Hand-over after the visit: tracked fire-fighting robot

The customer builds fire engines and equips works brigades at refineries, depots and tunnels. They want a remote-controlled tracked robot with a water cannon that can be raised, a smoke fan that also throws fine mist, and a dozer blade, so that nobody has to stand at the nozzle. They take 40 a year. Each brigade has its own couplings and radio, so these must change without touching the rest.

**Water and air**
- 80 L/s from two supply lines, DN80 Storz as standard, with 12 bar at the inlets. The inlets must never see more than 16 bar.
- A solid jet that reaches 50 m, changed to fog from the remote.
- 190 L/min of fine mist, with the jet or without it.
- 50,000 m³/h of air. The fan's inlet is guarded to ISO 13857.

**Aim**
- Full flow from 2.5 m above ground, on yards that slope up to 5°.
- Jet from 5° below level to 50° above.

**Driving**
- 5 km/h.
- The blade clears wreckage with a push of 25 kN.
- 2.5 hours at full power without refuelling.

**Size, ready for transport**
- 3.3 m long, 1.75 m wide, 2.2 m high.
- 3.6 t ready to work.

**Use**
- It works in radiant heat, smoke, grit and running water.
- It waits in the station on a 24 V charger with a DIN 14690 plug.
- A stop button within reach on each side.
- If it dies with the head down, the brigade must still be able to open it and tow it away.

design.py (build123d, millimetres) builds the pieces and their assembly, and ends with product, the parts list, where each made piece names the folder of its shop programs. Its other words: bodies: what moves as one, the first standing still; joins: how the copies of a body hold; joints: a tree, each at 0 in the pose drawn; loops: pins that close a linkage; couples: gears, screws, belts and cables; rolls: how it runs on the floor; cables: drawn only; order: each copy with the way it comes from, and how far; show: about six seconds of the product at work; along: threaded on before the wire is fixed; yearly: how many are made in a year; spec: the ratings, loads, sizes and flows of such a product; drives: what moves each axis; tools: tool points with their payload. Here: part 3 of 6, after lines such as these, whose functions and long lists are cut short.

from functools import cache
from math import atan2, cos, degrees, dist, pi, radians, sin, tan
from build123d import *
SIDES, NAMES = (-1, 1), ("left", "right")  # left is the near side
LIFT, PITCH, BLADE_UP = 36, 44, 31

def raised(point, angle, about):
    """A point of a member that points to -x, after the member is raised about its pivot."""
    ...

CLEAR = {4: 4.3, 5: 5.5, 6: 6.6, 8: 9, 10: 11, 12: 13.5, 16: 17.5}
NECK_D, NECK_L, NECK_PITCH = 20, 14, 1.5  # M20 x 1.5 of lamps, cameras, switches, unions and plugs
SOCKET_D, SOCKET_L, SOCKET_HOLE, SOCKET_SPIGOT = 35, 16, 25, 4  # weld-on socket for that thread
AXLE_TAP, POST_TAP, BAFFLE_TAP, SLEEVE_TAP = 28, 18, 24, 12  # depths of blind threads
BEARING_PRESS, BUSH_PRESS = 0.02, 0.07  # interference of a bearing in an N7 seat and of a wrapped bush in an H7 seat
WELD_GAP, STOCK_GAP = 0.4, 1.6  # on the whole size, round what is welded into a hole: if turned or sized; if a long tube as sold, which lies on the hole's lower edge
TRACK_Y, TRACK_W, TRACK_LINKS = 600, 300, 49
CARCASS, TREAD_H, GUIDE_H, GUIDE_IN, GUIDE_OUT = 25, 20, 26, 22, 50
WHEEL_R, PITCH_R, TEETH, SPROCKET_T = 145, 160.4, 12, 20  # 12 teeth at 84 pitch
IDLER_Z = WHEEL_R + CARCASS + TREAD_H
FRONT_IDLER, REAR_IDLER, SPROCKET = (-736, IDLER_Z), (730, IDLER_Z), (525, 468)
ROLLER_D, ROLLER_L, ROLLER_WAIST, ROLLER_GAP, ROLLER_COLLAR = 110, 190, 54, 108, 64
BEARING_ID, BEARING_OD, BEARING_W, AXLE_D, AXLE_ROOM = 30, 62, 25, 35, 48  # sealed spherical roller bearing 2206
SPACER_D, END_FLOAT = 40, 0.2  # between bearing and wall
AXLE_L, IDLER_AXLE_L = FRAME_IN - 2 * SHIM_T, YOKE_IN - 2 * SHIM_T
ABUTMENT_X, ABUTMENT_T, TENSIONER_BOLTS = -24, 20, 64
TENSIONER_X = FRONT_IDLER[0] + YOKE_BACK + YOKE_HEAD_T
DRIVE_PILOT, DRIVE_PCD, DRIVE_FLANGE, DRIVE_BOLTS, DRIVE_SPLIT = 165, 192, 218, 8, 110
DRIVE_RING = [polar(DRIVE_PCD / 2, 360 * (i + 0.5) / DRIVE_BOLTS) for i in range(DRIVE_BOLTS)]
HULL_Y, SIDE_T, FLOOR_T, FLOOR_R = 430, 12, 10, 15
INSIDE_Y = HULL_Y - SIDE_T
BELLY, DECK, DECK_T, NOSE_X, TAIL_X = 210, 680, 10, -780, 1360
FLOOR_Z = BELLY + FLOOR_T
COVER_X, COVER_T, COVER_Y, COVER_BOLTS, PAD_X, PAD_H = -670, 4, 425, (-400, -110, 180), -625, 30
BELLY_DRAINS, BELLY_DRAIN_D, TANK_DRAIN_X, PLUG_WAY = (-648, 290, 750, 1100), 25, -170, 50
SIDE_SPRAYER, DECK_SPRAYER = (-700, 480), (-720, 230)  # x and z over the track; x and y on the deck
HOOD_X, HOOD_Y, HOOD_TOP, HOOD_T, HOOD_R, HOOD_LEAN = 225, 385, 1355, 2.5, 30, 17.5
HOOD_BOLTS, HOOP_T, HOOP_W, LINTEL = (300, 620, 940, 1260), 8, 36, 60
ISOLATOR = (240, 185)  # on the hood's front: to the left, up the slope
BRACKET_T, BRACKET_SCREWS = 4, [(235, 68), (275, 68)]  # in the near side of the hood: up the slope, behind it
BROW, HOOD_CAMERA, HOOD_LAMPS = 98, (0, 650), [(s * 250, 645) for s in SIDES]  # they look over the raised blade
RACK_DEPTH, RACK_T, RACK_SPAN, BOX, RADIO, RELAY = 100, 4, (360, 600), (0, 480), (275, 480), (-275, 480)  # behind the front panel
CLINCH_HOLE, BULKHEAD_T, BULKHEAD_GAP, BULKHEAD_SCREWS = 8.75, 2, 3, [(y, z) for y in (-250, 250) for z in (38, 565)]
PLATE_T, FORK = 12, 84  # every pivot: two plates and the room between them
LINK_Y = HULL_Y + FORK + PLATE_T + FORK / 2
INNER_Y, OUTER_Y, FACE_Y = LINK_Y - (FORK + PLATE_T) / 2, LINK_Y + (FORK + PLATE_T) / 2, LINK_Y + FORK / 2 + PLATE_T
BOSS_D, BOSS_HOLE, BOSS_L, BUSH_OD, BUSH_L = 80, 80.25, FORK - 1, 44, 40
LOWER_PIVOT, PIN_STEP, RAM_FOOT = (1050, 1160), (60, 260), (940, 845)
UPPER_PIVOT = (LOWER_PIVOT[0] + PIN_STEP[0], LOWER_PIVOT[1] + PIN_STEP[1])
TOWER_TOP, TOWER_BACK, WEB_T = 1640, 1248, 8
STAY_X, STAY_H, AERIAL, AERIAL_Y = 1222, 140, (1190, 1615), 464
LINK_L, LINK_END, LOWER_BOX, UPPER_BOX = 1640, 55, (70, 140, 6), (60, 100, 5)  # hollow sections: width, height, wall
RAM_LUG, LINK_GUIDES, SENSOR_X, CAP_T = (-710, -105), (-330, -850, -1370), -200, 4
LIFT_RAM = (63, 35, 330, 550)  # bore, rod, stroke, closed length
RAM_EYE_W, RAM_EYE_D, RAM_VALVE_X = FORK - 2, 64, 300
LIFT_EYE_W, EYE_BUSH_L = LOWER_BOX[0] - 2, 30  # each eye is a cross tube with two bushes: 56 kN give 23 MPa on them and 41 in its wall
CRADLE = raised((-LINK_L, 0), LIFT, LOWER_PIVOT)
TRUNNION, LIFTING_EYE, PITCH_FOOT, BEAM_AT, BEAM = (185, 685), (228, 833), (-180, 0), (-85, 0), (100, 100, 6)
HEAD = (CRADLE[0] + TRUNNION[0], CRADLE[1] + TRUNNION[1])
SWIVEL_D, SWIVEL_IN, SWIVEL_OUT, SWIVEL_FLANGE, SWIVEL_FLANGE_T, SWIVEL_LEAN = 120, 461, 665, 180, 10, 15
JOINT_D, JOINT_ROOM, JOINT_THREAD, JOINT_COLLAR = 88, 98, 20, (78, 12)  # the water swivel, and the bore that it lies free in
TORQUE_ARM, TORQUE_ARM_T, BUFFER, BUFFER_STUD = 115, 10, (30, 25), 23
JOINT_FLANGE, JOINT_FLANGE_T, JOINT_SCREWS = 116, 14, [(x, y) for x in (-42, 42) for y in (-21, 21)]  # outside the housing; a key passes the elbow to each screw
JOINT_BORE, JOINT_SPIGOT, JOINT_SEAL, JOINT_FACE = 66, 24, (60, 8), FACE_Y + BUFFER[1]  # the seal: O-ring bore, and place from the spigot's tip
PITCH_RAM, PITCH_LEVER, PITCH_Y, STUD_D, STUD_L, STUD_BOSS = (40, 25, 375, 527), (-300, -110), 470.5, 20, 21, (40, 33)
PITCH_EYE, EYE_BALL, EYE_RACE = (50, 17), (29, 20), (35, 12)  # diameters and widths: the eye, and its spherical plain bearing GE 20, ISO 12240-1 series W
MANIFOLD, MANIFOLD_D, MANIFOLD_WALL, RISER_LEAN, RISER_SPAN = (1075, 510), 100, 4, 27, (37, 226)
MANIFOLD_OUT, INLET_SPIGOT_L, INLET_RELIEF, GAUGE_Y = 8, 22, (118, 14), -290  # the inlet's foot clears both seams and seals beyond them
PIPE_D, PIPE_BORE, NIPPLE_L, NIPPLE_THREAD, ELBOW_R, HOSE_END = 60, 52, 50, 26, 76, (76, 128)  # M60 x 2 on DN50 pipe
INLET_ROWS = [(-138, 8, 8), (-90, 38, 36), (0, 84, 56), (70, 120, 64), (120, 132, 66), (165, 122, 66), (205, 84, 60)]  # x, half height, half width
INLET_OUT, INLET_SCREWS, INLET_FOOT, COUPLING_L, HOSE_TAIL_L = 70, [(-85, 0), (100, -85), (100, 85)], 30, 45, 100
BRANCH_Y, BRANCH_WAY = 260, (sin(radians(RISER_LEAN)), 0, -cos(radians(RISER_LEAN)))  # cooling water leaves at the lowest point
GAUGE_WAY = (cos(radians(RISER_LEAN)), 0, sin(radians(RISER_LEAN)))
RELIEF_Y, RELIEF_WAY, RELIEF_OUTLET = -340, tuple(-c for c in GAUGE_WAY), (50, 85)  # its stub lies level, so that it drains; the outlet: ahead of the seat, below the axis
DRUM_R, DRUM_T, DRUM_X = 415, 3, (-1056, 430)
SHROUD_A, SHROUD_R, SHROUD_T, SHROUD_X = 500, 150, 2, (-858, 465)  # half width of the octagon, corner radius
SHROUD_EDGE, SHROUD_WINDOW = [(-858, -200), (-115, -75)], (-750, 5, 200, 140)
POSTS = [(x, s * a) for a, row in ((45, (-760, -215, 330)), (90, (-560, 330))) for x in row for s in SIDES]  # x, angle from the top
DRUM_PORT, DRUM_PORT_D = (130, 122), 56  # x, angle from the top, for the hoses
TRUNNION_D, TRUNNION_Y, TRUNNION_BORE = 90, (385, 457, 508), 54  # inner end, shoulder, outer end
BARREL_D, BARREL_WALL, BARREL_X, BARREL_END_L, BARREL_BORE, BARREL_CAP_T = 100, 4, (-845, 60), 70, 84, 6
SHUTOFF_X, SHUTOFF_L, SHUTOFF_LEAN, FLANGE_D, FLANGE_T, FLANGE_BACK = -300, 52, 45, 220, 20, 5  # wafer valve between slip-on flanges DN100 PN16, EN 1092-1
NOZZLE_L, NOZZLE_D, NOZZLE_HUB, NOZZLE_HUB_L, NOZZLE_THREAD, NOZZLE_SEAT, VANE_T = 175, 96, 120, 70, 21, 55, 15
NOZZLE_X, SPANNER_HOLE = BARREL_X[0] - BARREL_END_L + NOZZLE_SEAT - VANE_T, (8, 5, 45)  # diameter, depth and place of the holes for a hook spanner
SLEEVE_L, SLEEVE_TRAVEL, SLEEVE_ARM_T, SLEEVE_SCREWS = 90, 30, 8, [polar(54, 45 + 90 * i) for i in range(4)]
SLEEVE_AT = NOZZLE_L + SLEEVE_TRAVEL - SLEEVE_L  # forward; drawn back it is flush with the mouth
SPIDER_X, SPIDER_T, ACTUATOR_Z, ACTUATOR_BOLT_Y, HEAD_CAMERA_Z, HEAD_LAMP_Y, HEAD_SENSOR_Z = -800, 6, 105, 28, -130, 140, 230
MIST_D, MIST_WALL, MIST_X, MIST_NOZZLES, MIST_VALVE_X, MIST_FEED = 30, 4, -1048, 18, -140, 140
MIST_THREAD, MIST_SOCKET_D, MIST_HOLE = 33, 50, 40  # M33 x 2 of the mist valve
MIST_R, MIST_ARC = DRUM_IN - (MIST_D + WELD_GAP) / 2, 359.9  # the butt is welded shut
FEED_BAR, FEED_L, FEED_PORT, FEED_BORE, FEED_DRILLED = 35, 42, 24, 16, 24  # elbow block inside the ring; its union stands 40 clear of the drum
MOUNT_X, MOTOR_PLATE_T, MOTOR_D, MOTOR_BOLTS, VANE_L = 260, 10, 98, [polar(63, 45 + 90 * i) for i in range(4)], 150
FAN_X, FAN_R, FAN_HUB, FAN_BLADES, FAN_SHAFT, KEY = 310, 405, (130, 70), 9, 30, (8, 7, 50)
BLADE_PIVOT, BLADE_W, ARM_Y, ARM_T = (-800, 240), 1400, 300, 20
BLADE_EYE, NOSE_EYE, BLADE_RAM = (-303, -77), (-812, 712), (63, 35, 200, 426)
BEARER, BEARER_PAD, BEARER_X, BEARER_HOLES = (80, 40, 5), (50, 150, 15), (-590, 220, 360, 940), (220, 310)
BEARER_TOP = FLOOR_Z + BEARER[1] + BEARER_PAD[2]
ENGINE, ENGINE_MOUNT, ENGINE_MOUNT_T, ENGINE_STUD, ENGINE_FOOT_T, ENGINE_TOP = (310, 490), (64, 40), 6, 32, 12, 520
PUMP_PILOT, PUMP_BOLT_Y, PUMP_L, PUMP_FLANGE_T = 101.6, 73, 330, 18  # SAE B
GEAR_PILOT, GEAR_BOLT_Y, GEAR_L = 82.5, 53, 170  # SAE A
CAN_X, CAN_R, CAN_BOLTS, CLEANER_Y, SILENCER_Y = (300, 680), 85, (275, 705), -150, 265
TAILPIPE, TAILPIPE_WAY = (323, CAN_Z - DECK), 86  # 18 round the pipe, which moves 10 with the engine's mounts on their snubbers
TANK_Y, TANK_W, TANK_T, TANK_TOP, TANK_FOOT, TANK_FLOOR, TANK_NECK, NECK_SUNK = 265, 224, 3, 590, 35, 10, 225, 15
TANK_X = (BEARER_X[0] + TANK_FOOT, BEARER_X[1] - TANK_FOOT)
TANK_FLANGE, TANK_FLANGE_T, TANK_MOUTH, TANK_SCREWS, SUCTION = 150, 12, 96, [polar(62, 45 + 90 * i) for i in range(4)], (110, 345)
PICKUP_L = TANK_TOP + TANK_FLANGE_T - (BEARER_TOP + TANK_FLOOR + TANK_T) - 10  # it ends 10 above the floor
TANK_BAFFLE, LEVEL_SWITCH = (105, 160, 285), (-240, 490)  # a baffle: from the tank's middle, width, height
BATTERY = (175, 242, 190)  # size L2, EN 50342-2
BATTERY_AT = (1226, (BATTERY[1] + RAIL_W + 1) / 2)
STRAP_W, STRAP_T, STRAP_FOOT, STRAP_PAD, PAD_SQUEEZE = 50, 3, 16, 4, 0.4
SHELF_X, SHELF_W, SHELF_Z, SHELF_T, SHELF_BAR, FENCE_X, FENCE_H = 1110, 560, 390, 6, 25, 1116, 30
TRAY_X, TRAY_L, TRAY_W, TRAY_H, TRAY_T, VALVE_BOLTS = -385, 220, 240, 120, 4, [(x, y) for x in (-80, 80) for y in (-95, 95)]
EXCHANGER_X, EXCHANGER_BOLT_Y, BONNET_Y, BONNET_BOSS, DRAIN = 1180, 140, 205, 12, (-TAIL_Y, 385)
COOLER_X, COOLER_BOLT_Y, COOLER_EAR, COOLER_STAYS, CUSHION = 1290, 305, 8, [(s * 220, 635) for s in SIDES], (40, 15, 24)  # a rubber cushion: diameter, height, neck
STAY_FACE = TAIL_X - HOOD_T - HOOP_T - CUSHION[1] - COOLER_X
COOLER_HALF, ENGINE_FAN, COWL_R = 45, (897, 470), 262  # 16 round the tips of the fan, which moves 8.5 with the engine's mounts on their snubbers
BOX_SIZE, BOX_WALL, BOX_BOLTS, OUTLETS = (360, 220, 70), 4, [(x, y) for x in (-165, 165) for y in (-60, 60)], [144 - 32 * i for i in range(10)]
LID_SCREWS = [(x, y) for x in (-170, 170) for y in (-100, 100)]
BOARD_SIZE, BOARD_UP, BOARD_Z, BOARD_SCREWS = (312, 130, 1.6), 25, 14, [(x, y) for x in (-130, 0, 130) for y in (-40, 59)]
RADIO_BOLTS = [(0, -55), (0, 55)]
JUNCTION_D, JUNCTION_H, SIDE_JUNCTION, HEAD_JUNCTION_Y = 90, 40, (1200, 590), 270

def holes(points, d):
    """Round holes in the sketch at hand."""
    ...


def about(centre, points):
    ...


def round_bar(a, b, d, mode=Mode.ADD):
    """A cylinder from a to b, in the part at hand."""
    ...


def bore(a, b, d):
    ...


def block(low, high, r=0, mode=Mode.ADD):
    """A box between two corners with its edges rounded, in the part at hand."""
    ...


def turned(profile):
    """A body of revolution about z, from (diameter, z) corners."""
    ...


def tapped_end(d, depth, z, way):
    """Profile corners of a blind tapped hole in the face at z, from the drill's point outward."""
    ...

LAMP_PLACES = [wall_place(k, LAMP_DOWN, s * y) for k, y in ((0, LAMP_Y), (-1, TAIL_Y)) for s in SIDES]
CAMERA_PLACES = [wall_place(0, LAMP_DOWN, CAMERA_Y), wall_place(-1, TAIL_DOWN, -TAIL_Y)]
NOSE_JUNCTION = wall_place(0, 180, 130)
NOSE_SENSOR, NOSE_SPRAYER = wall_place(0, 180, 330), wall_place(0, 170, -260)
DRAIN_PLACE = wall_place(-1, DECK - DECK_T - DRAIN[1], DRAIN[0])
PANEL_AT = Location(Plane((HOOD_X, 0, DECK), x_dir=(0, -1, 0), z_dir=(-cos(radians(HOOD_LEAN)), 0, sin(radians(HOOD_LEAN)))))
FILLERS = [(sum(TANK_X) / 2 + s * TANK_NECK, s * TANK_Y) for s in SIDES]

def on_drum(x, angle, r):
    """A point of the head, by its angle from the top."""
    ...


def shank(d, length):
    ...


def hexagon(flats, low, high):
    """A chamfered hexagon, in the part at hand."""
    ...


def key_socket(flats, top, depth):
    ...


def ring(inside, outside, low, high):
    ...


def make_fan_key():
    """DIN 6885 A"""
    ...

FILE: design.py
def make_drain_plug():
    """DIN 908, with its sealing ring"""
    with BuildPart() as plug:
        add(shank(NECK_D, 12.5))
        add(turned([(0, 0), (24, 0), (24, 1.5), (25, 1.5), (25, 5), (24, 5.5), (0, 5.5)]))
        key_socket(10, 5.5, 7.5)
    return plug.part


def make_fan_washer():
    return ring(CLEAR[10], 44, 0, 5)


# ---------------------------------------------------------------- bought units
def track_stations():
    """For each half pitch of the track: the centre that it lies out from, and the angle of its outward normal."""
    corners = [REAR_IDLER, SPROCKET, FRONT_IDLER]
    normal = [degrees(atan2(b[1] - a[1], b[0] - a[0])) - 90 for a, b in zip(corners, corners[1:] + corners[:1])]
    legs = []
    for k in (1, 2, 0):  # from where it meets the sprocket
        a, b, wrap = corners[k], corners[(k + 1) % 3], (normal[k] - normal[k - 1]) % 360
        legs += [(radians(wrap) * PITCH_R, a, a, normal[k - 1], wrap), (dist(a, b), a, b, normal[k], 0)]
    stations = []
    for i in range(2 * TRACK_LINKS):
        s = i * sum(leg[0] for leg in legs) / (2 * TRACK_LINKS)
        for length, a, b, angle, wrap in legs:
            if s <= length:
                f = s / length
                stations.append(Location((a[0] + (b[0] - a[0]) * f, a[1] + (b[1] - a[1]) * f), angle + wrap * f))
                break
            s -= length
    return stations, normal[0]


def make_track():
    """Rubber on steel cords, with forged cores that carry the guide lugs."""
    stations, back = track_stations()[0], WHEEL_R + CARCASS
    windows, cores = stations[::2], stations[1::2]
    loop = lambda r: offset(Polygon(REAR_IDLER, SPROCKET, FRONT_IDLER, align=None, mode=Mode.PRIVATE), r, mode=Mode.PRIVATE)
    with BuildPart() as track:
        with BuildSketch(Plane.XZ):
            add(loop(back))
            add(loop(WHEEL_R), mode=Mode.SUBTRACT)
        extrude(amount=TRACK_W / 2, both=True)
        for s, row in zip(SIDES, (windows, cores)):
            with BuildSketch(Plane.XZ.offset(s * GUIDE_IN)):
                with Locations(*row):
                    Polygon((back - 5, -27), (IDLER_Z + 2, -19), (IDLER_Z + 2, 19), (back - 5, 27), align=None)  # tread bars, staggered
                add(loop(IDLER_Z), mode=Mode.INTERSECT)
            extrude(amount=s * (TRACK_W / 2 - GUIDE_IN))
            with BuildSketch(Plane.XZ.offset(s * GUIDE_IN)):
                with Locations(*cores):
                    Polygon((WHEEL_R - GUIDE_H, -10), (WHEEL_R + 4, -20), (WHEEL_R + 4, 20), (WHEEL_R - GUIDE_H, 10), align=None)  # guide lugs
            extrude(amount=s * (GUIDE_OUT - GUIDE_IN))
        with BuildSketch(Plane.XZ):
            with Locations(*windows):
                Polygon((WHEEL_R - 8, -27), (back + 2, -22), (back + 2, 22), (WHEEL_R - 8, 27), align=None)
        extrude(amount=GUIDE_IN - 3, both=True, mode=Mode.SUBTRACT)
    return track.part


def make_roller():
    """The hardened shell of an oil-filled track roller."""
    half = ROLLER_L / 2
    side = [(ROLLER_WAIST, ROLLER_GAP / 2), (ROLLER_D, ROLLER_GAP / 2), (ROLLER_D, half - 3), (ROLLER_D - 6, half), (ROLLER_COLLAR + 2, half), (ROLLER_COLLAR + 2, half - 12), (AXLE_D + 0.1, half - 12)]
    return turned(side + [(d, -z) for d, z in reversed(side)])


def make_roller_axle():
    """Its shaft, with the collars that hold the face seals."""
    half, seal = AXLE_L / 2, ROLLER_L / 2 - 12 + END_FLOAT
    end = [*tapped_end(16, AXLE_TAP, half, -1), (ROLLER_COLLAR - 4, half), (ROLLER_COLLAR, half - 2), (ROLLER_COLLAR, seal), (AXLE_D, seal)]
    return turned(end + [(d, -z) for d, z in reversed(end)])


SPROCKET_SEAT, DRIVE_PORTS, DRIVE_PORT_R, DRIVE_BACK = TRACK_Y - SPROCKET_T / 2 - HULL_Y, (-95, -60), 78, -120


def make_drive_motor():
    """Fixed half of the final drive: piston motor, brake and spindle; z = 0 lies on the hull."""
    with BuildPart() as motor:
        add(turned([(0, DRIVE_BACK), (130, DRIVE_BACK), (140, DRIVE_BACK + 8), (140, -30), (DRIVE_PILOT - 2, -20), (DRIVE_PILOT, -19), (DRIVE_PILOT, 0), (DRIVE_FLANGE, 0), (DRIVE_FLANGE, 24),
                    (176, 30), (176, DRIVE_SPLIT - 10), (190, DRIVE_SPLIT - 8), (190, DRIVE_SPLIT), (100, DRIVE_SPLIT), (100, DRIVE_SPLIT + 60), (0, DRIVE_SPLIT + 60)]))
        for x, y in DRIVE_RING:
            bore((x, y, 0), (x, y, 22), 12)
        for z in DRIVE_PORTS:
            round_bar((0, 50, z), (0, DRIVE_PORT_R, z), 30)
    return motor.part


def make_drive_hub():
    """Turning half of the final drive: the case of the planetary gear."""
    with BuildPart() as hub:
        add(turned([(100.1, DRIVE_SPLIT + 0.5), (190, DRIVE_SPLIT + 0.5), (190, SPROCKET_SEAT - 28), (DRIVE_FLANGE, SPROCKET_SEAT - 24), (DRIVE_FLANGE, SPROCKET_SEAT), (DRIVE_PILOT, SPROCKET_SEAT),
                    (DRIVE_PILOT, SPROCKET_SEAT + 24), (160, SPROCKET_SEAT + 27), (160, 262), (144, 270), (0, 270), (0, DRIVE_SPLIT + 60.5), (100.1, DRIVE_SPLIT + 60.5)]))
        for x, y in DRIVE_RING:
            bore((x, y, SPROCKET_SEAT - 22), (x, y, SPROCKET_SEAT), 12)
        for x in (-45, 45):
            round_bar((x, 0, 270), (x, 0, 274), 20)  # oil plugs
    return hub.part


TENSIONER_L = ABUTMENT_X - TENSIONER_X


def make_tensioner():
    """Recoil spring and grease cylinder, along z from the yoke. Backing at peak torque loads it with 36 kN of its 45."""
    coils = [(d, 18 + 33 * i + z) for i in range(9) for d, z in ((66, 0), (102, 2), (112, 12), (102, 22), (66, 24))]
    with BuildPart() as unit:
        add(turned([(12, 0), (112, 0), (112, 16), (66, 16), *coils, (66, 308), (112, 308), (112, 324), (66, 324), (66, 440), (45, 440), (45, TENSIONER_L - 22), (90, TENSIONER_L - 22), (90, TENSIONER_L),
                    (30, TENSIONER_L), (30, TENSIONER_L + 34), (12, TENSIONER_L + 36), (12, TENSIONER_L + 52), (0, TENSIONER_L + 52), (0, 24), (12, 24)]))
        for s in SIDES:
            bore((s * TENSIONER_BOLTS / 2, 0, TENSIONER_L - 22), (s * TENSIONER_BOLTS / 2, 0, TENSIONER_L), 10)
    return unit.part


def ram_ends(size):
    """Eye diameter, eye width, eye bore, neck, base, piston and gland of a cylinder."""
    return (RAM_EYE_D, RAM_EYE_W, BUSH_OD, 36, 24, 45, 55) if size[0] > 50 else (*PITCH_EYE, EYE_RACE[0] - BEARING_PRESS, 30, 14, 30, 40)


def ram_eye(x, way, size, width=None):
    d, w, seat, neck = ram_ends(size)[:4]
    w = width or w
    round_bar((x, -w / 2, 0), (x, w / 2, 0), d)
    block((min(x, x + way * (neck + 2)), -min(w, size[1]) / 2 + 1, -0.3 * d), (max(x, x + way * (neck + 2)), min(w, size[1]) / 2 - 1, 0.3 * d))
    bore((x, -w, 0), (x, w, 0), seat)


def ram_barrel(size, valve_x):
    """Welded cylinder with a load-holding valve on top; the rear pin lies along y, the rod points to +x."""
    inside, rod, stroke, closed = size
    neck, base, piston = ram_ends(size)[3:6]
    tube, front = inside + (12 if inside > 50 else 10), closed - neck - 8
    with BuildPart() as barrel:
        round_bar((neck, 0, 0), (front, 0, 0), tube)
        chamfer(barrel.edges().filter_by(GeomType.CIRCLE), 3)
        block((valve_x - 35, -0.4 * tube, 0.2 * tube), (valve_x + 35, 0.4 * tube, tube / 2 + 34), 3)
        round_bar((valve_x, 0, tube / 2 + 3), (front - 30, 0, tube / 2 + 3), 12)  # pipe to the rod side
        ram_eye(0, 1, size)
        bore((neck + base, 0, 0), (neck + base + piston + stroke, 0, 0), inside)
        bore((neck + base, 0, 0), (closed, 0, 0), rod + 0.1)
    return barrel.part


def ram_rod(size, eye=None):
    """Drawn closed."""
    inside, d, _, closed = size
    neck, base, piston = ram_ends(size)[3:6]
    with BuildPart() as rod:
        round_bar((neck + base, 0, 0), (neck + base + piston, 0, 0), inside - 0.1)
        round_bar((neck + base, 0, 0), (closed - neck, 0, 0), d)
        ram_eye(closed, -1, size, eye)
    return rod.part


BLADE_VALVE_X, PITCH_VALVE_X = 200, 230


def make_lift_barrel():
    return ram_barrel(LIFT_RAM, RAM_VALVE_X)


def make_lift_rod():
    return ram_rod(LIFT_RAM, LIFT_EYE_W)


def make_blade_barrel():
    return ram_barrel(BLADE_RAM, BLADE_VALVE_X)

def make_blade_rod():
    return ram_rod(BLADE_RAM)


def make_pitch_barrel():
    return ram_barrel(PITCH_RAM, PITCH_VALVE_X)


def make_pitch_rod():
    return ram_rod(PITCH_RAM)


ENGINE_FEET = [(x - ENGINE[0], s * TANK_Y) for x in BEARER_X[2:] for s in SIDES]
ENGINE_FOOT_Z = BEARER_TOP + ENGINE_MOUNT[1] - ENGINE[1]
CAN_HOLES = [(x, y) for x in CAN_BOLTS for y in (CLEANER_Y, SILENCER_Y)]


def make_engine():
    """Four cylinders; the origin is on the crankshaft, in the pump's pad on the SAE 4 housing."""
    with BuildPart() as engine:
        round_bar((20, 0, 0), (110, 0, 0), 400)  # flywheel housing
        round_bar((0, 0, 0), (20, 0, 0), 230)
        block((100, -150, -55), (650, 150, 300), 15)  # crankcase
        block((150, -120, -212), (575, 120, -40), 25)  # sump
        block((120, -125, 290), (640, 125, 400), 10)  # head
        block((135, -85, 390), (625, 85, 470), 25)  # rocker cover
        round_bar((640, 0, 0), (700, 0, 0), 150)  # crank pulley
        round_bar((570, -205, 230), (710, -205, 230), 130)  # alternator
        round_bar((100, 195, 70), (300, 195, 70), 96)  # starter
        round_bar((250, -140, 80), (250, -250, 80), 90)  # oil filter
        round_bar((160, -122, 350), (600, -122, 350), 70)  # inlet manifold
        round_bar((160, 129, 345), (620, 129, 345), 56)  # exhaust manifold
        round_bar((570, 205, 370), (690, 205, 370), 130)  # turbocharger
        block((610, -60, 380), (670, 60, ENGINE_TOP - 4), 10)  # water pump and fan bracket
        fan, hub = ENGINE_FAN
        round_bar((660, 0, hub), (fan, 0, hub), 70)
        round_bar((fan - 25, 0, hub), (fan + 25, 0, hub), 160)
        for i in range(7):  # cooling fan
            add(Pos(fan, 0, hub) * Rot(360 * i / 7, 0, 0) * Pos(0, 0, 155) * Rot(0, 0, 25) * Solid.make_box(4, 90, 170, Plane((-2, -45, -85))))
        for x in CAN_BOLTS:  # rails for air cleaner and silencer
            block((x - 18, CLEANER_Y - 40, ENGINE_TOP - 20), (x + 18, SILENCER_Y + 40, ENGINE_TOP))
            block((x - 14, -40, 460), (x + 14, 40, ENGINE_TOP - 10))
        for x, y in ENGINE_FEET:
            s = 1 if y > 0 else -1
            block((x - 32, min(s * 60, y + s * 28), ENGINE_FOOT_Z), (x + 32, max(s * 60, y + s * 28), ENGINE_FOOT_Z + ENGINE_FOOT_T))
            with BuildSketch(Plane.YZ.offset(x)):
                Polygon(*[(s * 65, ENGINE_FOOT_Z + 2), (y - s * 20, ENGINE_FOOT_Z + 2), (s * 145, -30), (s * 65, -30)][::s], align=None)
            extrude(amount=10, both=True)
            bore((x, y, ENGINE_FOOT_Z), (x, y, ENGINE_FOOT_Z + ENGINE_FOOT_T), CLEAR[12])
        for x, y in CAN_HOLES:
            bore((x, y, ENGINE_TOP - 20), (x, y, ENGINE_TOP), 8)
        bore((0, 0, 0), (12, 0, 0), PUMP_PILOT + 0.05)
        bore((0, 0, 0), (50, 0, 0), 22.3)  # splined coupling
        for s in SIDES:
            bore((0, s * PUMP_BOLT_Y, 0), (26, s * PUMP_BOLT_Y, 0), 12)
    return engine.part


def two_bolt_flange(pilot, reach, hole):
    """SAE pump flange on x = 0, in the part at hand."""
    with BuildSketch(Plane.YZ) as face:
        SlotCenterToCenter(2 * reach, 34)
        Circle(pilot / 2 + 10)
        holes([(s * reach, 0) for s in SIDES], hole)
    extrude(face.sketch, -PUMP_FLANGE_T)
    round_bar((0, 0, 0), (8, 0, 0), pilot)
    round_bar((0, 0, 0), (40, 0, 0), 22.2)


PUMP_PORTS, PUMP_PORT_Z, CHARGE_PORT, GEAR_INLET = [(-95, -25), (-130, -25), (-215, 25), (-250, 25)], 80, (-160, -55, 10), (-75, 85, -38)


def make_travel_pump():
    with BuildPart() as pump:
        two_bolt_flange(PUMP_PILOT, PUMP_BOLT_Y, CLEAR[12])
        block((12 - PUMP_L, -55, -80), (-10, 55, 70), 12)
        block((-PUMP_L, -70, -55), (18 - PUMP_L, 70, 55), 4)
        for x in (-90, -230):
            block((x - 45, -40, -120), (x + 45, 40, -70), 6)  # servo valve with its two solenoids
        for x, y in PUMP_PORTS:
            round_bar((x, y, 65), (x, y, PUMP_PORT_Z), 30)
        bore(CHARGE_PORT, Vector(CHARGE_PORT) + (0, NECK_L + 2, 0), NECK_D)
        bore((-PUMP_L, 0, 0), (10 - PUMP_L, 0, 0), GEAR_PILOT + 0.05)
        bore((-PUMP_L, 0, 0), (45 - PUMP_L, 0, 0), 22.3)
        for s in SIDES:
            bore((-PUMP_L, s * GEAR_BOLT_Y, 0), (22 - PUMP_L, s * GEAR_BOLT_Y, 0), 10)
    return pump.part


def make_gear_pump():
    with BuildPart() as pump:
        two_bolt_flange(GEAR_PILOT, GEAR_BOLT_Y, CLEAR[10])
        block((-95, -38, -65), (-10, 38, 50), 15)  # fan section
        block((-GEAR_L, -36, -60), (-85, 36, 45), 15)  # cylinder section
        round_bar(Vector(GEAR_INLET) - (0, 55, 0), Vector(GEAR_INLET) + (0, 26, 0), 56)  # inlet elbow of both sections
    return pump.part


def make_brake_valve():
    """Screws into the charge pressure port. Its coil lets that pressure lift both track brakes; without current it vents them."""
    with BuildPart() as valve:
        add(necked([(32, 0), (32, 8), (0, 8)]))
        block((-30, -25, 6), (30, 25, 44), 3)
        round_bar((0, 0, 42), (0, 0, 84), 36)  # coil
        round_bar((0, 23, 25), (0, 70, 25), 24)  # hand pump, for towing
    return valve.part


def make_engine_mount():
    """The rubber is caught between a steel cup and the bell over it, which stop it every way."""
    d, h = ENGINE_MOUNT
    with BuildPart() as mount:
        with BuildSketch():
            SlotCenterToCenter(BEARER_HOLES[1] - BEARER_HOLES[0], 36, rotation=90)
            holes([(0, y - TANK_Y) for y in BEARER_HOLES], CLEAR[12])
        extrude(amount=ENGINE_MOUNT_T)
        add(turned([(0, 0), (d - 10, 0), (d - 10, h / 2), (d, h / 2), (d, h - 4), (d - 8, h), (12, h), (12, h + ENGINE_STUD), (0, h + ENGINE_STUD)]))
    return mount.part


def make_cooler_cushion():
    """Half of a pair, from the middle of the ear; the bolt clamps its steel sleeve and washer."""
    (d, h, neck), ear = CUSHION, COOLER_EAR / 2
    return turned([(10.5, 0), (neck, 0), (neck, ear), (d, ear), (d, ear + h), (10.5, ear + h)])


def make_stowing_pad():
    return turned([(0, -16), (8, -16), (8, 0), (40, 0), (40, PAD_H - 4), (32, PAD_H), (0, PAD_H)])


def can():
    """A drum on two foot straps, on the engine's rails; in the part at hand."""
    round_bar((CAN_X[0], 0, CAN_R + 12), (CAN_X[1], 0, CAN_R + 12), 2 * CAN_R)
    block((CAN_BOLTS[0] - 15, -30, 0), (CAN_X[0] + 70, 30, 5))
    block((CAN_X[1] - 70, -30, 0), (CAN_BOLTS[1] + 15, 30, 5))
    for x in (CAN_X[0] + 60, CAN_X[1] - 60):
        round_bar((x - 12, 0, CAN_R + 12), (x + 12, 0, CAN_R + 12), 2 * CAN_R + 5)
        block((x - 10, -28, 2), (x + 10, 28, 30))
    for x in CAN_BOLTS:
        bore((x, 0, 0), (x, 0, 5), CLEAR[8])


def make_air_cleaner():
    with BuildPart() as cleaner:
        can()
        round_bar((CAN_X[0] + 130, 0, CAN_R + 12), (CAN_X[0] + 130, -150, CAN_R + 12), 64)  # intake
    return cleaner.part


def make_silencer():
    pipe = [(x, TAILPIPE[0] - SILENCER_Y, CAN_R + 12) for x in (CAN_X[1] - 10, TAIL_X - ENGINE[0] + 6)]
    with BuildPart() as silencer:
        can()
        round_bar(*pipe, 50)
        bore(*pipe, 46)
    return silencer.part


def make_cooler():
    """Radiator and oil cooler side by side, with the cowl that the engine's fan turns in. It hangs in rubber by four ears: 3 g give them 25 MPa."""
    hub = ENGINE[1] + ENGINE_FAN[1] - DECK
    with BuildPart() as cooler:
        block((-COOLER_HALF, -280, 6), (COOLER_HALF, 280, 70), 10)
        block((-COOLER_HALF, -280, 530), (COOLER_HALF, 280, 600), 10)
        block((-36, -275, 60), (36, 275, 540))
        block((-25, -COOLER_BOLT_Y - 25, CUSHION[1]), (25, COOLER_BOLT_Y + 25, CUSHION[1] + COOLER_EAR))
        for y, z in COOLER_STAYS:
            block((STAY_FACE - COOLER_EAR, y - 22, 580), (STAY_FACE, y + 22, z + 22))
            bore((STAY_FACE - COOLER_EAR, y, z), (STAY_FACE, y, z), CUSHION[2])
        round_bar((0, -120, 595), (0, -120, 625), 50)  # filler cap
        with Locations((0, 0, 300)), GridLocations(0, 26, 20, 1):
            Box(80, 14, 440, mode=Mode.SUBTRACT)
        with BuildPart(mode=Mode.PRIVATE) as cowl:
            for wall, mode in ((0, Mode.ADD), (2, Mode.SUBTRACT)):
                block((wall - 66, wall - 274, 68 + wall), (-36, 274 - wall, 532 - wall), mode=mode)
                round_bar((-96, 0, hub), (-36, 0, hub), 2 * (COWL_R - wall), mode)
        add(cowl.part)
        for y, z in BULKHEAD_SCREWS:
            bore((COOLER_HALF, y, z), (COOLER_HALF - 12, y, z), 6)
        for s in SIDES:
            bore((0, s * COOLER_BOLT_Y, 0), (0, s * COOLER_BOLT_Y, CUSHION[1] + COOLER_EAR), CUSHION[2])
    return cooler.part


def make_exchanger():
    """Cools the oil with fire water. It is the lowest point of the branch, and has a drain under each bonnet."""
    with BuildPart() as exchanger:
        round_bar((0, -210, 60), (0, 210, 60), 76)
        for s in SIDES:
            round_bar((0, s * 190, 60), (0, s * 220, 60), 88)
            block((-25, s * EXCHANGER_BOLT_Y - 15, 0), (25, s * EXCHANGER_BOLT_Y + 15, 40))
            bore((0, s * EXCHANGER_BOLT_Y, 0), (0, s * EXCHANGER_BOLT_Y, 18), 8)
            round_bar((0, s * BONNET_Y, BONNET_BOSS), (0, s * BONNET_Y, 30), 28)
            bore((0, s * BONNET_Y, BONNET_BOSS), (0, s * BONNET_Y, BONNET_BOSS + NECK_L), NECK_D)
            round_bar((-20, s * 80, 60), (-50, s * 80, 60), 32)  # oil
    return exchanger.part


VALVE_SLICES, VALVE_TOP = [45 * i - 67.5 for i in range(4)], 100


def make_valve_bank():
    """Four proportional sections: blade, lift, pitch, fan."""
    with BuildPart() as bank:
        block((-100, -110, 0), (100, 110, 10))
        block((-100, -55, 8), (100, 55, VALVE_TOP - 12), 3)
        for x in VALVE_SLICES:
            block((x - 21, -60, 12), (x + 21, 60, VALVE_TOP - 8), 3)
            round_bar((x, -80, 55), (x, 80, 55), 38)  # solenoids
            for y in (-25, 25):
                round_bar((x, y, VALVE_TOP - 10), (x, y, VALVE_TOP), 28)
        for x, y in VALVE_BOLTS:
            bore((x, y, 0), (x, y, 10), CLEAR[8])
    return bank.part


POLE_X, POLE_Y, POLE_H = 45, 85, 18


def make_battery():
    length, width, height = BATTERY
    with BuildPart() as battery:
        block((-length / 2, -width / 2, 0), (length / 2, width / 2, height), 6)
        for s in SIDES:
            round_bar((POLE_X, s * POLE_Y, height - 1), (POLE_X, s * POLE_Y, height + POLE_H), 24)
    return battery.part


def make_strap_pad():
    """Drawn squeezed: it holds the battery down with 600 N."""
    with BuildPart() as pad:
        Box(150, STRAP_W, STRAP_PAD, align=(Align.CENTER, Align.CENTER, Align.MIN))
    return pad.part


def screw_cap(d, height, thread=PIPE_D):
    """Screws on a thread of pitch 2, and seats on z = 0; in the part at hand."""
    add(turned([(thread, -20), (d, -20), (d, height - 4), (d - 8, height), (0, height), (0, 0), (thread, 0)]))


def make_filler_cap():
    with BuildPart() as cap:
        screw_cap(80, 14)
        with PolarLocations(44, 10):
            Cylinder(7, 60, mode=Mode.SUBTRACT)
        round_bar((0, 0, -140), (0, 0, 0), 5)  # dipstick
    return cap.part


def tank_head(d, reach):
    """A flanged head with hose ports round its rim, and what hangs from it into the tank."""
    with BuildPart() as head:
        add(turned([(0, -reach), (d, -reach), (d, -6), (TANK_MOUTH - 1, -6), (TANK_MOUTH - 1, 0), (TANK_FLANGE, 0), (TANK_FLANGE, 10), (TANK_MOUTH, 10), (TANK_MOUTH, 62), (TANK_MOUTH - 8, 66), (0, 66)]))
        for x, y in TANK_SCREWS:
            bore((x, y, 0), (x, y, 10), CLEAR[8])
    return head.part


def make_fuel_pickup():
    return tank_head(30, PICKUP_L)


def make_oil_filter():
    return tank_head(90, 240)


def make_suction_strainer():
    """Its element lies across the tank's floor; the hose leaves at the rim of its head."""
    with BuildPart() as strainer:
        screw_cap(116, 4, BARREL_D)
        round_bar((0, 0, 0), (0, 0, 56), 76)
        round_bar((0, 0, -240), (0, 0, 0), 80)
    return strainer.part


def necked(profile):
    """A round unit that screws in by its hollow M20 neck, and seats on z = 0."""
    return turned([(0, -NECK_L), (NECK_D, -NECK_L), (NECK_D, 0), *profile])


def make_lamp():
    return necked([(60, 0), (90, 22), (90, 42), (78, 42), (78, 36), (0, 36)])


def make_lamp_lens():
    return turned([(0, 36), (78, 36), (78, 42), (50, 47), (0, 49)])


def make_camera():
    return necked([(50, 0), (56, 4), (56, 56), (46, 56), (46, 50), (24, 50), (14, 54), (0, 55)])


def make_charging_socket():
    return necked([(34, 0), (34, 12), (38, 12), (38, 26), (32, 30), (0, 30)])


def make_drain_valve():
    """Water pressure holds its ball shut; a spring lifts it when the pressure goes."""
    with BuildPart() as valve:
        add(necked([(20, 0), (20, 18), (0, 18)]))
        hexagon(27, 0, 10)
        bore((0, 0, 4), (0, 0, 18), 10)
    return valve.part


def make_relief_valve():
    """Its swivel nut seats on z = 0; the outlet points along +x."""
    ahead, below = RELIEF_OUTLET
    with BuildPart() as valve:
        screw_cap(76, 10)
        add(turned([(0, 8), (66, 8), (90, 16), (90, 92), (60, 100), (60, 165), (30, 172), (30, 190), (0, 190)]))  # body, spring bonnet, sealed adjuster
        round_bar((0, 0, ahead), (below, 0, ahead), 65)
        bore((48, 0, ahead), (below, 0, ahead), 59)
    return valve.part


def make_stop_station():
    return necked([(92, 0), (92, 26), (80, 34), (30, 34), (30, 44), (18, 44), (18, 30), (0, 30)])


def make_stop_head():
    return turned([(0, 30), (18, 30), (18, 50), (40, 50), (40, 60), (30, 67), (0, 70)])


def make_beacon_base():
    return necked([(116, 0), (126, 10), (126, 90), (100, 112), (0, 112)])


def make_beacon_lens():
    return turned([(0, 112), (96, 112), (96, 200), (90, 204), (90, 280), (76, 304), (44, 316), (0, 320)])


def make_aerial():
    return necked([(30, 0), (30, 30), (14, 50), (14, 90), (6, 100), (6, 370), (0, 372)])


def make_video_aerial():
    return necked([(30, 0), (30, 30), (18, 40), (18, 130), (12, 136), (0, 136)])


def make_inclinometer():
    return turned([(0, -10), (12, -10), (12, 0), (48, 0), (48, 22), (42, 26), (0, 26)])


def make_junction_box():
    """Sealed sockets lie round its rim and on its lid."""
    return turned([(0, -8), (8, -8), (8, 0), (JUNCTION_D, 0), (JUNCTION_D, JUNCTION_H - 4), (JUNCTION_D - 8, JUNCTION_H), (0, JUNCTION_H)])


def make_union(d):
    """Screw-in hose union with a sealing ring under its hexagon."""
    with BuildPart() as union:
        add(turned([(0, -12), (d, -12), (d, 0), (d - 2, 0), (d - 2, 30), (0, 30)]))
        hexagon(d + 6, 0, 10)
        bore((0, 0, -12), (0, 0, 30), d - 5)
    return union.part


def make_mist_valve():
    """With an outlet to each side."""
    with BuildPart() as valve:
        add(turned([(0, -NECK_L), (MIST_THREAD, -NECK_L), (MIST_THREAD, 0), (46, 0), (46, 14), (0, 14)]))
        block((-42, -28, 12), (42, 28, 66), 4)
        round_bar((0, 0, 64), (0, 0, 116), 38)  # coil
    return valve.part


def make_main_valve():
    """Wafer body along x, with its stem and actuator along z."""
    ends = [(s * SHUTOFF_L / 2, 0, 0) for s in SIDES]
    with BuildPart() as valve:
        round_bar(*ends, 160)
        round_bar((0, 0, 0), (0, 0, 130), 44)
        block((-85, -52, 125), (85, 52, 245), 14)
        bore(*ends, BARREL_D)
        bore((0, 0, -66), (0, 0, 150), 16.1)
    return valve.part


def make_valve_disc():
    """Drawn open."""
    with BuildPart() as disc:
        Sphere(BARREL_D / 2 - 0.05, rotation=(90, 0, 0))
        Box(2 * BARREL_D, 10, 2 * BARREL_D, mode=Mode.INTERSECT)
        round_bar((0, 0, -65.9), (0, 0, 149.9), 16)
    return disc.part


JOINT_L, STEM_L, JOINT_RACE = JOINT_FACE - TRUNNION_Y[2], 80, (76, 30, 56)  # to the flange's face; to the stem's end; diameter and ends of the two rows of balls


def make_swivel_stem():
    """Turns with the head; it is screwed home on z = 0 by the hexagon in its bore. Its ball races take the water's end thrust, 6 kN, so that none reaches the cradle."""
    (collar, t), (race, low, high) = JOINT_COLLAR, JOINT_RACE
    with BuildPart() as stem:
        add(turned([(PIPE_BORE, -JOINT_THREAD), (PIPE_D, -JOINT_THREAD), (PIPE_D, 0), (collar, 0), (collar, t), (JOINT_BORE, t), (JOINT_BORE, low), (race, low), (race, high), (JOINT_BORE, high), (JOINT_BORE, STEM_L), (PIPE_BORE, STEM_L)]))
        key_socket(50, STEM_L, 24)
    return stem.part


def make_swivel_body():
    (race, low, high), start, inside = JOINT_RACE, JOINT_COLLAR[1] + 0.5, JOINT_BORE + 0.1
    back, floor = JOINT_L - JOINT_FLANGE_T, JOINT_L - JOINT_SPIGOT - 1
    with BuildPart() as body:
        add(turned([(inside, start), (JOINT_D, start), (JOINT_D, back), (JOINT_FLANGE, back), (JOINT_FLANGE, JOINT_L), (JOINT_BORE + 3, JOINT_L), (JOINT_BORE, JOINT_L - 4), (JOINT_BORE, floor), (PIPE_D, floor),
                    (PIPE_D, STEM_L + 0.1), (inside, STEM_L + 0.1), (inside, high + 0.05), (race + 0.1, high + 0.05), (race + 0.1, low - 0.05), (inside, low - 0.05)]))
        with Locations(*[(x, y, JOINT_L) for x, y in JOINT_SCREWS]):
            Hole(5, JOINT_FLANGE_T)
    return body.part


def make_arm_buffer():
    d, h = BUFFER
    return turned([(0, -10), (8, -10), (8, 0), (d, 0), (d, h), (8, h), (8, h + BUFFER_STUD), (0, h + BUFFER_STUD)])


def make_sprayer():
    """Its cap spreads the water over the plate that it stands in, and over what lies near."""
    with BuildPart() as sprayer:
        add(necked([(12, 0), (12, 16), (24, 21), (24, 24), (0, 24)]))
        hexagon(27, 0, 9)
    return sprayer.part


def make_sensor():
    """The case of the water's pressure sensor, and of the oil's level sensor."""
    with BuildPart() as sensor:
        add(necked([(24, 0), (24, 56), (12, 58), (12, 70), (0, 70)]))
        hexagon(27, 0, 12)
    return sensor.part


def make_mist_nozzle():
    with BuildPart() as nozzle:
        add(turned([(0, -6), (10, -6), (10, 0), (12, 0), (12, 20), (8, 26), (0, 26)]))
        hexagon(14, 0, 12)
        bore((0, 0, -6), (0, 0, 26), 4)
    return nozzle.part


def make_lashing_ring():
    """A D-ring in a weld-on saddle."""
    with BuildPart() as eye:
        block((-24, -16, 0), (24, 16, 24), 3)
        with Locations((0, -42, 12)):
            Torus(42, 8)
    return eye.part


def make_isolator():
    with BuildPart() as switch:
        add(turned([(0, -60), (60, -60), (60, -BRACKET_T), (22, -BRACKET_T), (22, 14), (0, 14)]))
        block((-5, -10, 13), (5, 10, 40), 2)
        for s in SIDES:
            round_bar((s * 16, 0, -80), (s * 16, 0, -59), 12)  # terminals
    return switch.part


def make_isolator_nut():
    return turned([(22, 0), (56, 0), (52, 8), (22, 8)])


def make_inlet():
    """Strainer and check valve, DN80; z = 0 lies on the tower, +x is the hose's end."""
    end = INLET_ROWS[-1][0]
    with BuildPart() as inlet:
        for x, high, wide in INLET_ROWS:
            with BuildSketch(Plane.YZ.offset(x)):
                with Locations((0, INLET_OUT)):
                    Ellipse(high, wide)
        loft()
        round_bar((0, 0, 0), (0, 0, INLET_OUT - 10), 132)
        for x, y in INLET_SCREWS:
            round_bar((x, y, 0), (x, y, INLET_OUT - 5), 28)
            bore((x, y, 0), (x, y, INLET_FOOT), 12)
            bore((x, y, INLET_FOOT), (x, y, 3 * INLET_OUT), 19)
        bore((0, 0, 0), (0, 0, INLET_OUT + 30), 76)
        bore((0, 0, INLET_OUT), (end, 0, INLET_OUT), 72)
        bore((end - 24, 0, INLET_OUT), (end, 0, INLET_OUT), 88)  # G3
        relief, depth = INLET_RELIEF
        seal, floor = NOZZLE_D + 0.1, MANIFOLD_OUT + INLET_SPIGOT_L + 2
        add(turned([(0, 0), (relief, 0), (relief, depth), (seal + 3, depth), (seal, depth + 3), (seal, floor), (0, floor)]), mode=Mode.SUBTRACT)
    return inlet.part


def make_coupling():
    """Storz B on G3, with its claw lugs."""
    with BuildPart() as coupling:
        add(turned([(72, -20), (88, -20), (88, 0), (120, 0), (136, 8), (136, COUPLING_L - 6), (120, COUPLING_L), (72, COUPLING_L)]))
        with Locations((0, 0, COUPLING_L / 2)), GridLocations(150, 0, 2, 1):
            Box(44, 22, 24)
    return coupling.part


def make_hose_tail():
    return turned([(68, COUPLING_L), (100, COUPLING_L), (100, COUPLING_L + 12), (86, COUPLING_L + 16), (86, COUPLING_L + HOSE_TAIL_L), (68, COUPLING_L + HOSE_TAIL_L)])


def make_hose_end():
    """Crimped end of the riser hose; it seats on z = 0."""
    d, length = HOSE_END
    return turned([(PIPE_D, -NIPPLE_THREAD + 2), (d, -NIPPLE_THREAD + 2), (d, 6), (d - 8, 8), (d - 8, 16), (d, 18), (d, length - NIPPLE_THREAD), (PIPE_BORE, length - NIPPLE_THREAD), (PIPE_BORE, 0), (PIPE_D, 0)])


def make_elbow():
    """From the origin along +z, turning to +x."""
    with BuildPart() as elbow:
        with BuildSketch():
            Circle(PIPE_D / 2)
            Circle(PIPE_BORE / 2 + 1, mode=Mode.SUBTRACT)
        revolve(axis=Axis((ELBOW_R, 0, 0), (0, 1, 0)), revolution_arc=90)
    return elbow.part


FAN_SEAT = FAN_X - MOUNT_X - MOTOR_PLATE_T
MOTOR_FLANGE_T = 14


def make_fan_motor():
    """z = 0 lies on the motor plate."""
    with BuildPart() as motor:
        add(turned([(0, -185), (MOTOR_D - 8, -185), (MOTOR_D, -180), (MOTOR_D, -12), (MOTOR_D + 2, -10), (MOTOR_D + 2, 0), (152, 0), (152, MOTOR_FLANGE_T), (76, MOTOR_FLANGE_T), (70, 30), (40.1, 30), (40.1, -60), (0, -60)]))
        for x, y in MOTOR_BOLTS:
            bore((x, y, 0), (x, y, MOTOR_FLANGE_T), CLEAR[10])
    return motor.part


def make_fan_shaft():
    tip = FAN_SEAT + FAN_HUB[1] - 2
    with BuildPart() as shaft:
        add(turned([(0, -59.9), (40, -59.9), (40, FAN_SEAT), (FAN_SHAFT, FAN_SEAT), (FAN_SHAFT, tip - 1), (FAN_SHAFT - 2, tip), (10, tip), (10, tip - 26), (0, tip - 26)]))
        with Locations((0, 0, FAN_SEAT + FAN_HUB[1] / 2)):
            add(make_fan_key(), mode=Mode.SUBTRACT)
    return shaft.part


def make_impeller():
    r, length = FAN_HUB
    with BuildPart() as blade:
        for reach, chord, angle in ((r - 12, 105, 36), (FAN_R - 8, 135, 20)):
            with BuildSketch(Plane.YZ.offset(reach)):
                with Locations((0, length / 2)):
                    SlotOverall(chord, 8, rotation=angle)
        loft(ruled=True)
    with BuildPart() as impeller:
        add(turned([(FAN_SHAFT + 0.02, 0), (70, 0), (70, 26), (2 * r - 30, 26), (2 * r - 30, 0), (2 * r, 0), (2 * r, length), (2 * r - 30, length), (2 * r - 30, 44), (70, 44), (70, length), (FAN_SHAFT + 0.02, length)]))
        with PolarLocations(0, FAN_BLADES, 180 / FAN_BLADES):
            add(blade.part)
        block((0, -KEY[0] / 2 - 0.02, 0), (FAN_SHAFT / 2 + 3.3, KEY[0] / 2 + 0.02, length), mode=Mode.SUBTRACT)
    return impeller.part


ACTUATOR_REACH, ACTUATOR_STUD = SPIDER_X + SPIDER_T - (NOZZLE_X - SLEEVE_AT + SLEEVE_ARM_T), 22


def make_actuator():
    """z = 0 lies on the back of the spider; +z is forward, +x is up."""
    with BuildPart() as case:
        block((-22, -40, -150), (22, 40, 0), 3)
        round_bar((36, 0, -148), (36, 0, -45), 38)  # motor
        round_bar((0, 0, -1), (0, 0, 110), 25)
        bore((0, 0, -40), (0, 0, 110), 16.1)
        bore((0, 0, -50 - SLEEVE_TRAVEL), (0, 0, -40), 24)
        for s in SIDES:
            bore((0, s * ACTUATOR_BOLT_Y, -16), (0, s * ACTUATOR_BOLT_Y, 0), 6)
    return case.part


def make_actuator_rod():
    return turned([(0, -50), (23.9, -50), (23.9, -40), (16, -40), (16, ACTUATOR_REACH), (10, ACTUATOR_REACH), (10, ACTUATOR_REACH + ACTUATOR_STUD), (0, ACTUATOR_REACH + ACTUATOR_STUD)])


OUTLET_Z = 22


def make_control_box():
    """z = 0 lies on the rack."""
    w, h, deep = BOX_SIZE
    with BuildPart() as box:
        with BuildSketch():
            RectangleRounded(w, h, 10)
        extrude(amount=deep)
        with BuildSketch(Plane.XY.offset(BOX_WALL)):
            RectangleRounded(w - 2 * BOX_WALL, h - 2 * BOX_WALL, 6)
            holes(LID_SCREWS, 16)
        extrude(amount=deep, mode=Mode.SUBTRACT)
        for x, y in about((0, BOARD_UP), BOARD_SCREWS):
            round_bar((x, y, 1), (x, y, BOARD_Z), 9)
            bore((x, y, BOX_WALL), (x, y, BOARD_Z), 4)
        for x, y in BOX_BOLTS:
            round_bar((x, y, 1), (x, y, 18), 15)
            bore((x, y, 0), (x, y, 14), 6)
        for x, y in LID_SCREWS:
            bore((x, y, deep - 14), (x, y, deep), 4)
        for x in OUTLETS:
            bore((x, -h / 2, OUTLET_Z), (x, BOX_WALL - h / 2, OUTLET_Z), NECK_D)
    return box.part


def make_control_lid():
    with BuildPart() as lid:
        with BuildSketch():
            RectangleRounded(*BOX_SIZE[:2], 10)
            holes(LID_SCREWS, 4.5)
        extrude(amount=BOX_WALL)
    return lid.part


def make_bulkhead_socket():
    """Its short leads are clicked into their Micro-Fit housing on the bench, before the lid goes on."""
    with BuildPart() as socket:
        add(turned([(0, -9), (NECK_D, -9), (NECK_D, 0), (23, 0), (23, 20), (0, 20)]))
        hexagon(24, 0, 6)
        bore((0, 0, -9), (0, 0, 20), 13)
    return socket.part


def make_loom_plug():
    return turned([(23, 10), (26, 10), (26, 30), (22, 32), (22, 52), (17, 58), (13, 58), (13, 20), (23, 20)])


def make_sealed_case():
    """The radio's, and the safety relay's."""
    with BuildPart() as case:
        block((-55, -80, 0), (55, 80, 50), 6)
        for x, y in RADIO_BOLTS:
            bore((x, y, 0), (x, y, 14), 6)
    return case.part


# ---------------------------------------------------------------- places
UP, DOWN, AFT, FORE, LEFT, RIGHT = (0, 0, 1), (0, 0, -1), (1, 0, 0), (-1, 0, 0), (0, -1, 0), (0, 1, 0)


def at(point, up, across=None):
    return Location(Plane(point, x_dir=across, z_dir=up))


def xz(point, y=0):
    return Pos(point[0], y, point[1])


def facing(point, y, way):
    """On a side face at y, with z along way (1 or -1) and y up."""
    return at((point[0], y, point[1]), (0, way, 0), (-way, 0, 0))


def outside(point, s, y):
    return facing(point, s * y, s)


def along(a, b, y=0):
    return xz(a, y) * Rot(0, -degrees(atan2(b[1] - a[1], b[0] - a[0])), 0)


def way_of(place, v=UP):
    """A direction of a placed piece, in the machine."""
    return tuple((place * Pos(*v)).position - place.position)


def point_of(place, p=(0, 0, 0)):
    return list((place * Pos(*p)).position)


def forward(x):
    """On the head's axis, with z along the jet and x up."""
    return HEAD_AT * at((x, 0, 0), FORE, UP)


def backward(x):
    return HEAD_AT * at((x, 0, 0), AFT, UP)


LOWER = {s: xz(LOWER_PIVOT, s * LINK_Y) * Rot(0, LIFT, 0) for s in SIDES}
UPPER = {s: xz(UPPER_PIVOT, s * LINK_Y) * Rot(0, LIFT, 0) for s in SIDES}
CRADLE_AT, HEAD_AT, BLADE_AT = xz(CRADLE), xz(HEAD) * Rot(0, PITCH, 0), xz(BLADE_PIVOT) * Rot(0, BLADE_UP, 0)
SWIVEL_AT, MANIFOLD_AT, ENGINE_AT = xz(HEAD) * Rot(0, SWIVEL_LEAN, 0), xz(MANIFOLD) * Rot(0, RISER_LEAN, 0), xz(ENGINE)
DOOR_AT = at((TAIL_X, 0, DECK), AFT, (0, 1, 0))
RACK_AT, BROW_AT, ISOLATOR_AT = PANEL_AT * Pos(0, 0, -RACK_DEPTH), PANEL_AT * Pos(0, 0, -HOOD_T), PANEL_AT * Pos(*ISOLATOR, -HOOD_T - HOOP_T)
BOX_AT, RADIO_AT, RELAY_AT = (RACK_AT * Pos(*p, 0) for p in (BOX, RADIO, RELAY))
OUTLET_AT = [BOX_AT * at((x, -BOX_SIZE[1] / 2, OUTLET_Z), LEFT, UP) for x in OUTLETS]
BULKHEAD_AT = at((COOLER_X + COOLER_HALF, 0, DECK), AFT, RIGHT)
LAMPS = [*LAMP_PLACES, forward(SPIDER_X) * Pos(0, -HEAD_LAMP_Y, 0), *(BROW_AT * Pos(*p, 0) for p in HOOD_LAMPS)]
CAMERAS = [*CAMERA_PLACES, forward(SPIDER_X) * Pos(HEAD_CAMERA_Z, 0, 0), BROW_AT * Pos(*HOOD_CAMERA, 0)]
AERIALS = [xz(AERIAL, s * AERIAL_Y) * Rot(0, 0, 90 + 90 * s) for s in SIDES]
SPRAYERS = [*(outside(SIDE_SPRAYER, s, HULL_Y) for s in SIDES), *(Pos(DECK_SPRAYER[0], s * DECK_SPRAYER[1], DECK) for s in SIDES), NOSE_SPRAYER, DRAIN_PLACE]
BRAKE_VALVE_AT = ENGINE_AT * at(CHARGE_PORT, LEFT, AFT)
INLET_AT = {s: at((MANIFOLD[0], s * FACE_Y, MANIFOLD[1]), (0, s, 0), AFT) for s in SIDES}
COUPLING_AT = {s: INLET_AT[s] * at((INLET_ROWS[-1][0], 0, INLET_OUT), AFT, (0, 1, 0)) for s in SIDES}
TANK_AT = {s: Pos(sum(TANK_X) / 2, s * TANK_Y, BEARER_TOP) for s in SIDES}
SUCTION_FACE = TANK_Y - TANK_W / 2 - TANK_T
SUCTION_AT = facing(SUCTION, SUCTION_FACE + NECK_SUNK, -1)
NECKS = [Pos(x, y, TANK_TOP - NECK_SUNK) for x, y in FILLERS]
TANK_HEADS = [TANK_AT[s] * Pos(-s * TANK_NECK, 0, TANK_TOP + TANK_FLANGE_T - BEARER_TOP) for s in SIDES]  # fuel pickup, oil filter
TANK_SIDES = [TANK_AT[s] * Pos(0, e * (TANK_W + TANK_T) / 2, 0) for s in SIDES for e in (s, -s)]
VALVES_AT = Pos(TRAY_X, 0, FLOOR_Z + TRAY_H)
NOZZLE_AT, SLEEVE_PLACE = forward(NOZZLE_X), forward(NOZZLE_X - SLEEVE_AT)
ACTUATOR_AT, MOTOR_AT, MIST_AT = forward(SPIDER_X + SPIDER_T) * Pos(ACTUATOR_Z, 0, 0), backward(MOUNT_X + MOTOR_PLATE_T), forward(MIST_X)
SWIVEL_NIPPLES = [SWIVEL_AT * at((ELBOW_R, s * (SWIVEL_OUT + ELBOW_R), -2 * ELBOW_R), AFT) for s in SIDES]
JOINT_FACES = [SWIVEL_AT * outside((0, 0), s, JOINT_FACE) for s in SIDES]
BUFFERS = [SWIVEL_AT * outside((0, -TORQUE_ARM), s, FACE_Y) for s in SIDES]
STUD_BOSSES = [*(facing(about(CRADLE, [PITCH_FOOT])[0], s * (INNER_Y - PLATE_T / 2), -s) for s in SIDES), *(HEAD_AT * outside(PITCH_LEVER, s, DRUM_R + PLATE_T) for s in SIDES)]
SHUTOFF_AT = HEAD_AT * Pos(SHUTOFF_X, 0, 0) * Rot(SHUTOFF_LEAN, 0, 0)
FLANGES = [forward(SHUTOFF_X - SHUTOFF_L / 2), backward(SHUTOFF_X + SHUTOFF_L / 2)]
MIST_VALVE_AT = HEAD_AT * at((MIST_VALVE_X, 0, -BARREL_D / 2 - SOCKET_L), DOWN, RIGHT)

HOSE_ENDS = [MANIFOLD_AT * Pos(0, s * LINK_Y, RISER_SPAN[1]) for s in SIDES] + [p * Pos(0, 0, NIPPLE_L) for p in SWIVEL_NIPPLES]
STAYS = [Pos(STAY_X, s * LINK_Y, TOWER_TOP) for s in SIDES]
POST_AT = [HEAD_AT * at(on_drum(x, a, DRUM_R), on_drum(0, a, 1)) for x, a in POSTS]
WINDOWS = [HEAD_AT * outside(SHROUD_WINDOW[:2], s, SHROUD_A - SHROUD_T) for s in SIDES]
BATTERIES = [Pos(BATTERY_AT[0], s * BATTERY_AT[1], SHELF_Z) for s in SIDES]
RELIEF_STUB, RELIEF_AT = (at((MANIFOLD[0] - r, RELIEF_Y, MANIFOLD[1]), FORE, across) for r, across in zip(RISER_SPAN, (RIGHT, DOWN)))
COOLER_EARS = [*(Pos(COOLER_X, s * COOLER_BOLT_Y, DECK + CUSHION[1] + COOLER_EAR / 2) for s in SIDES), *(at((COOLER_X + STAY_FACE - COOLER_EAR / 2, y, DECK + z), FORE) for y, z in COOLER_STAYS)]
FEEDS = [MIST_AT * Rot(0, 0, s * MIST_FEED) * at((MIST_R - MIST_D / 2 - WELD_GAP, 0, (MIST_D - FEED_BAR) / 2), DOWN, FORE) for s in SIDES]
FEED_FACES = [p * Pos(FEED_PORT, 0, FEED_BAR / 2) for p in FEEDS]
GUIDES = [LOWER[s] * Pos(x, 0, LOWER_BOX[1] / 2) for s in SIDES for x in LINK_GUIDES]
SOCKETS = [*(at((TANK_DRAIN_X, s * TANK_Y, BEARER_TOP + TANK_FLOOR), DOWN) for s in SIDES), MANIFOLD_AT * at((0, BRANCH_Y, 0), BRANCH_WAY) * Pos(0, 0, MANIFOLD_D / 2),
           MANIFOLD_AT * at((0, GAUGE_Y, 0), GAUGE_WAY) * Pos(0, 0, MANIFOLD_D / 2), facing(LEVEL_SWITCH, SUCTION_FACE, -1)]  # tank drains, cooling water, pressure sensor, oil level
SOCKET_FACES = [p * Pos(0, 0, SOCKET_L) for p in SOCKETS]
DRUM_PORTS = [HEAD_AT * at(on_drum(DRUM_PORT[0], s * DRUM_PORT[1], DRUM_R - DRUM_T / 2 - 0.45), on_drum(0, s * DRUM_PORT[1], 1)) for s in SIDES]
SPROCKET_AT = {s: outside(SPROCKET, s, HULL_Y) for s in SIDES}
TEETH_AT = {s: xz(SPROCKET, s * HULL_Y) * Rot(0, -track_stations()[1], 0) * at((0, 0, 0), (0, s, 0), AFT) for s in SIDES}

JUNCTIONS = [*(facing(SIDE_JUNCTION, s * INSIDE_Y, -s) for s in SIDES), NOSE_JUNCTION * at((0, 0, -FLOOR_T), DOWN, AFT), HEAD_AT * at((SPIDER_X + SPIDER_T, -HEAD_JUNCTION_Y, 0), AFT, RIGHT)]
HULL_SENSOR = NOSE_SENSOR * at((0, 0, -FLOOR_T), DOWN, AFT)

CRADLE_PINS = about(CRADLE, [(0, 0), PIN_STEP])
RAM_HEAD, BLADE_HEAD = raised(RAM_LUG, LIFT, LOWER_PIVOT), raised(BLADE_EYE, BLADE_UP, BLADE_PIVOT)
PITCH_BASE, PITCH_HEAD = about(CRADLE, [PITCH_FOOT])[0], raised(PITCH_LEVER, PITCH, HEAD)
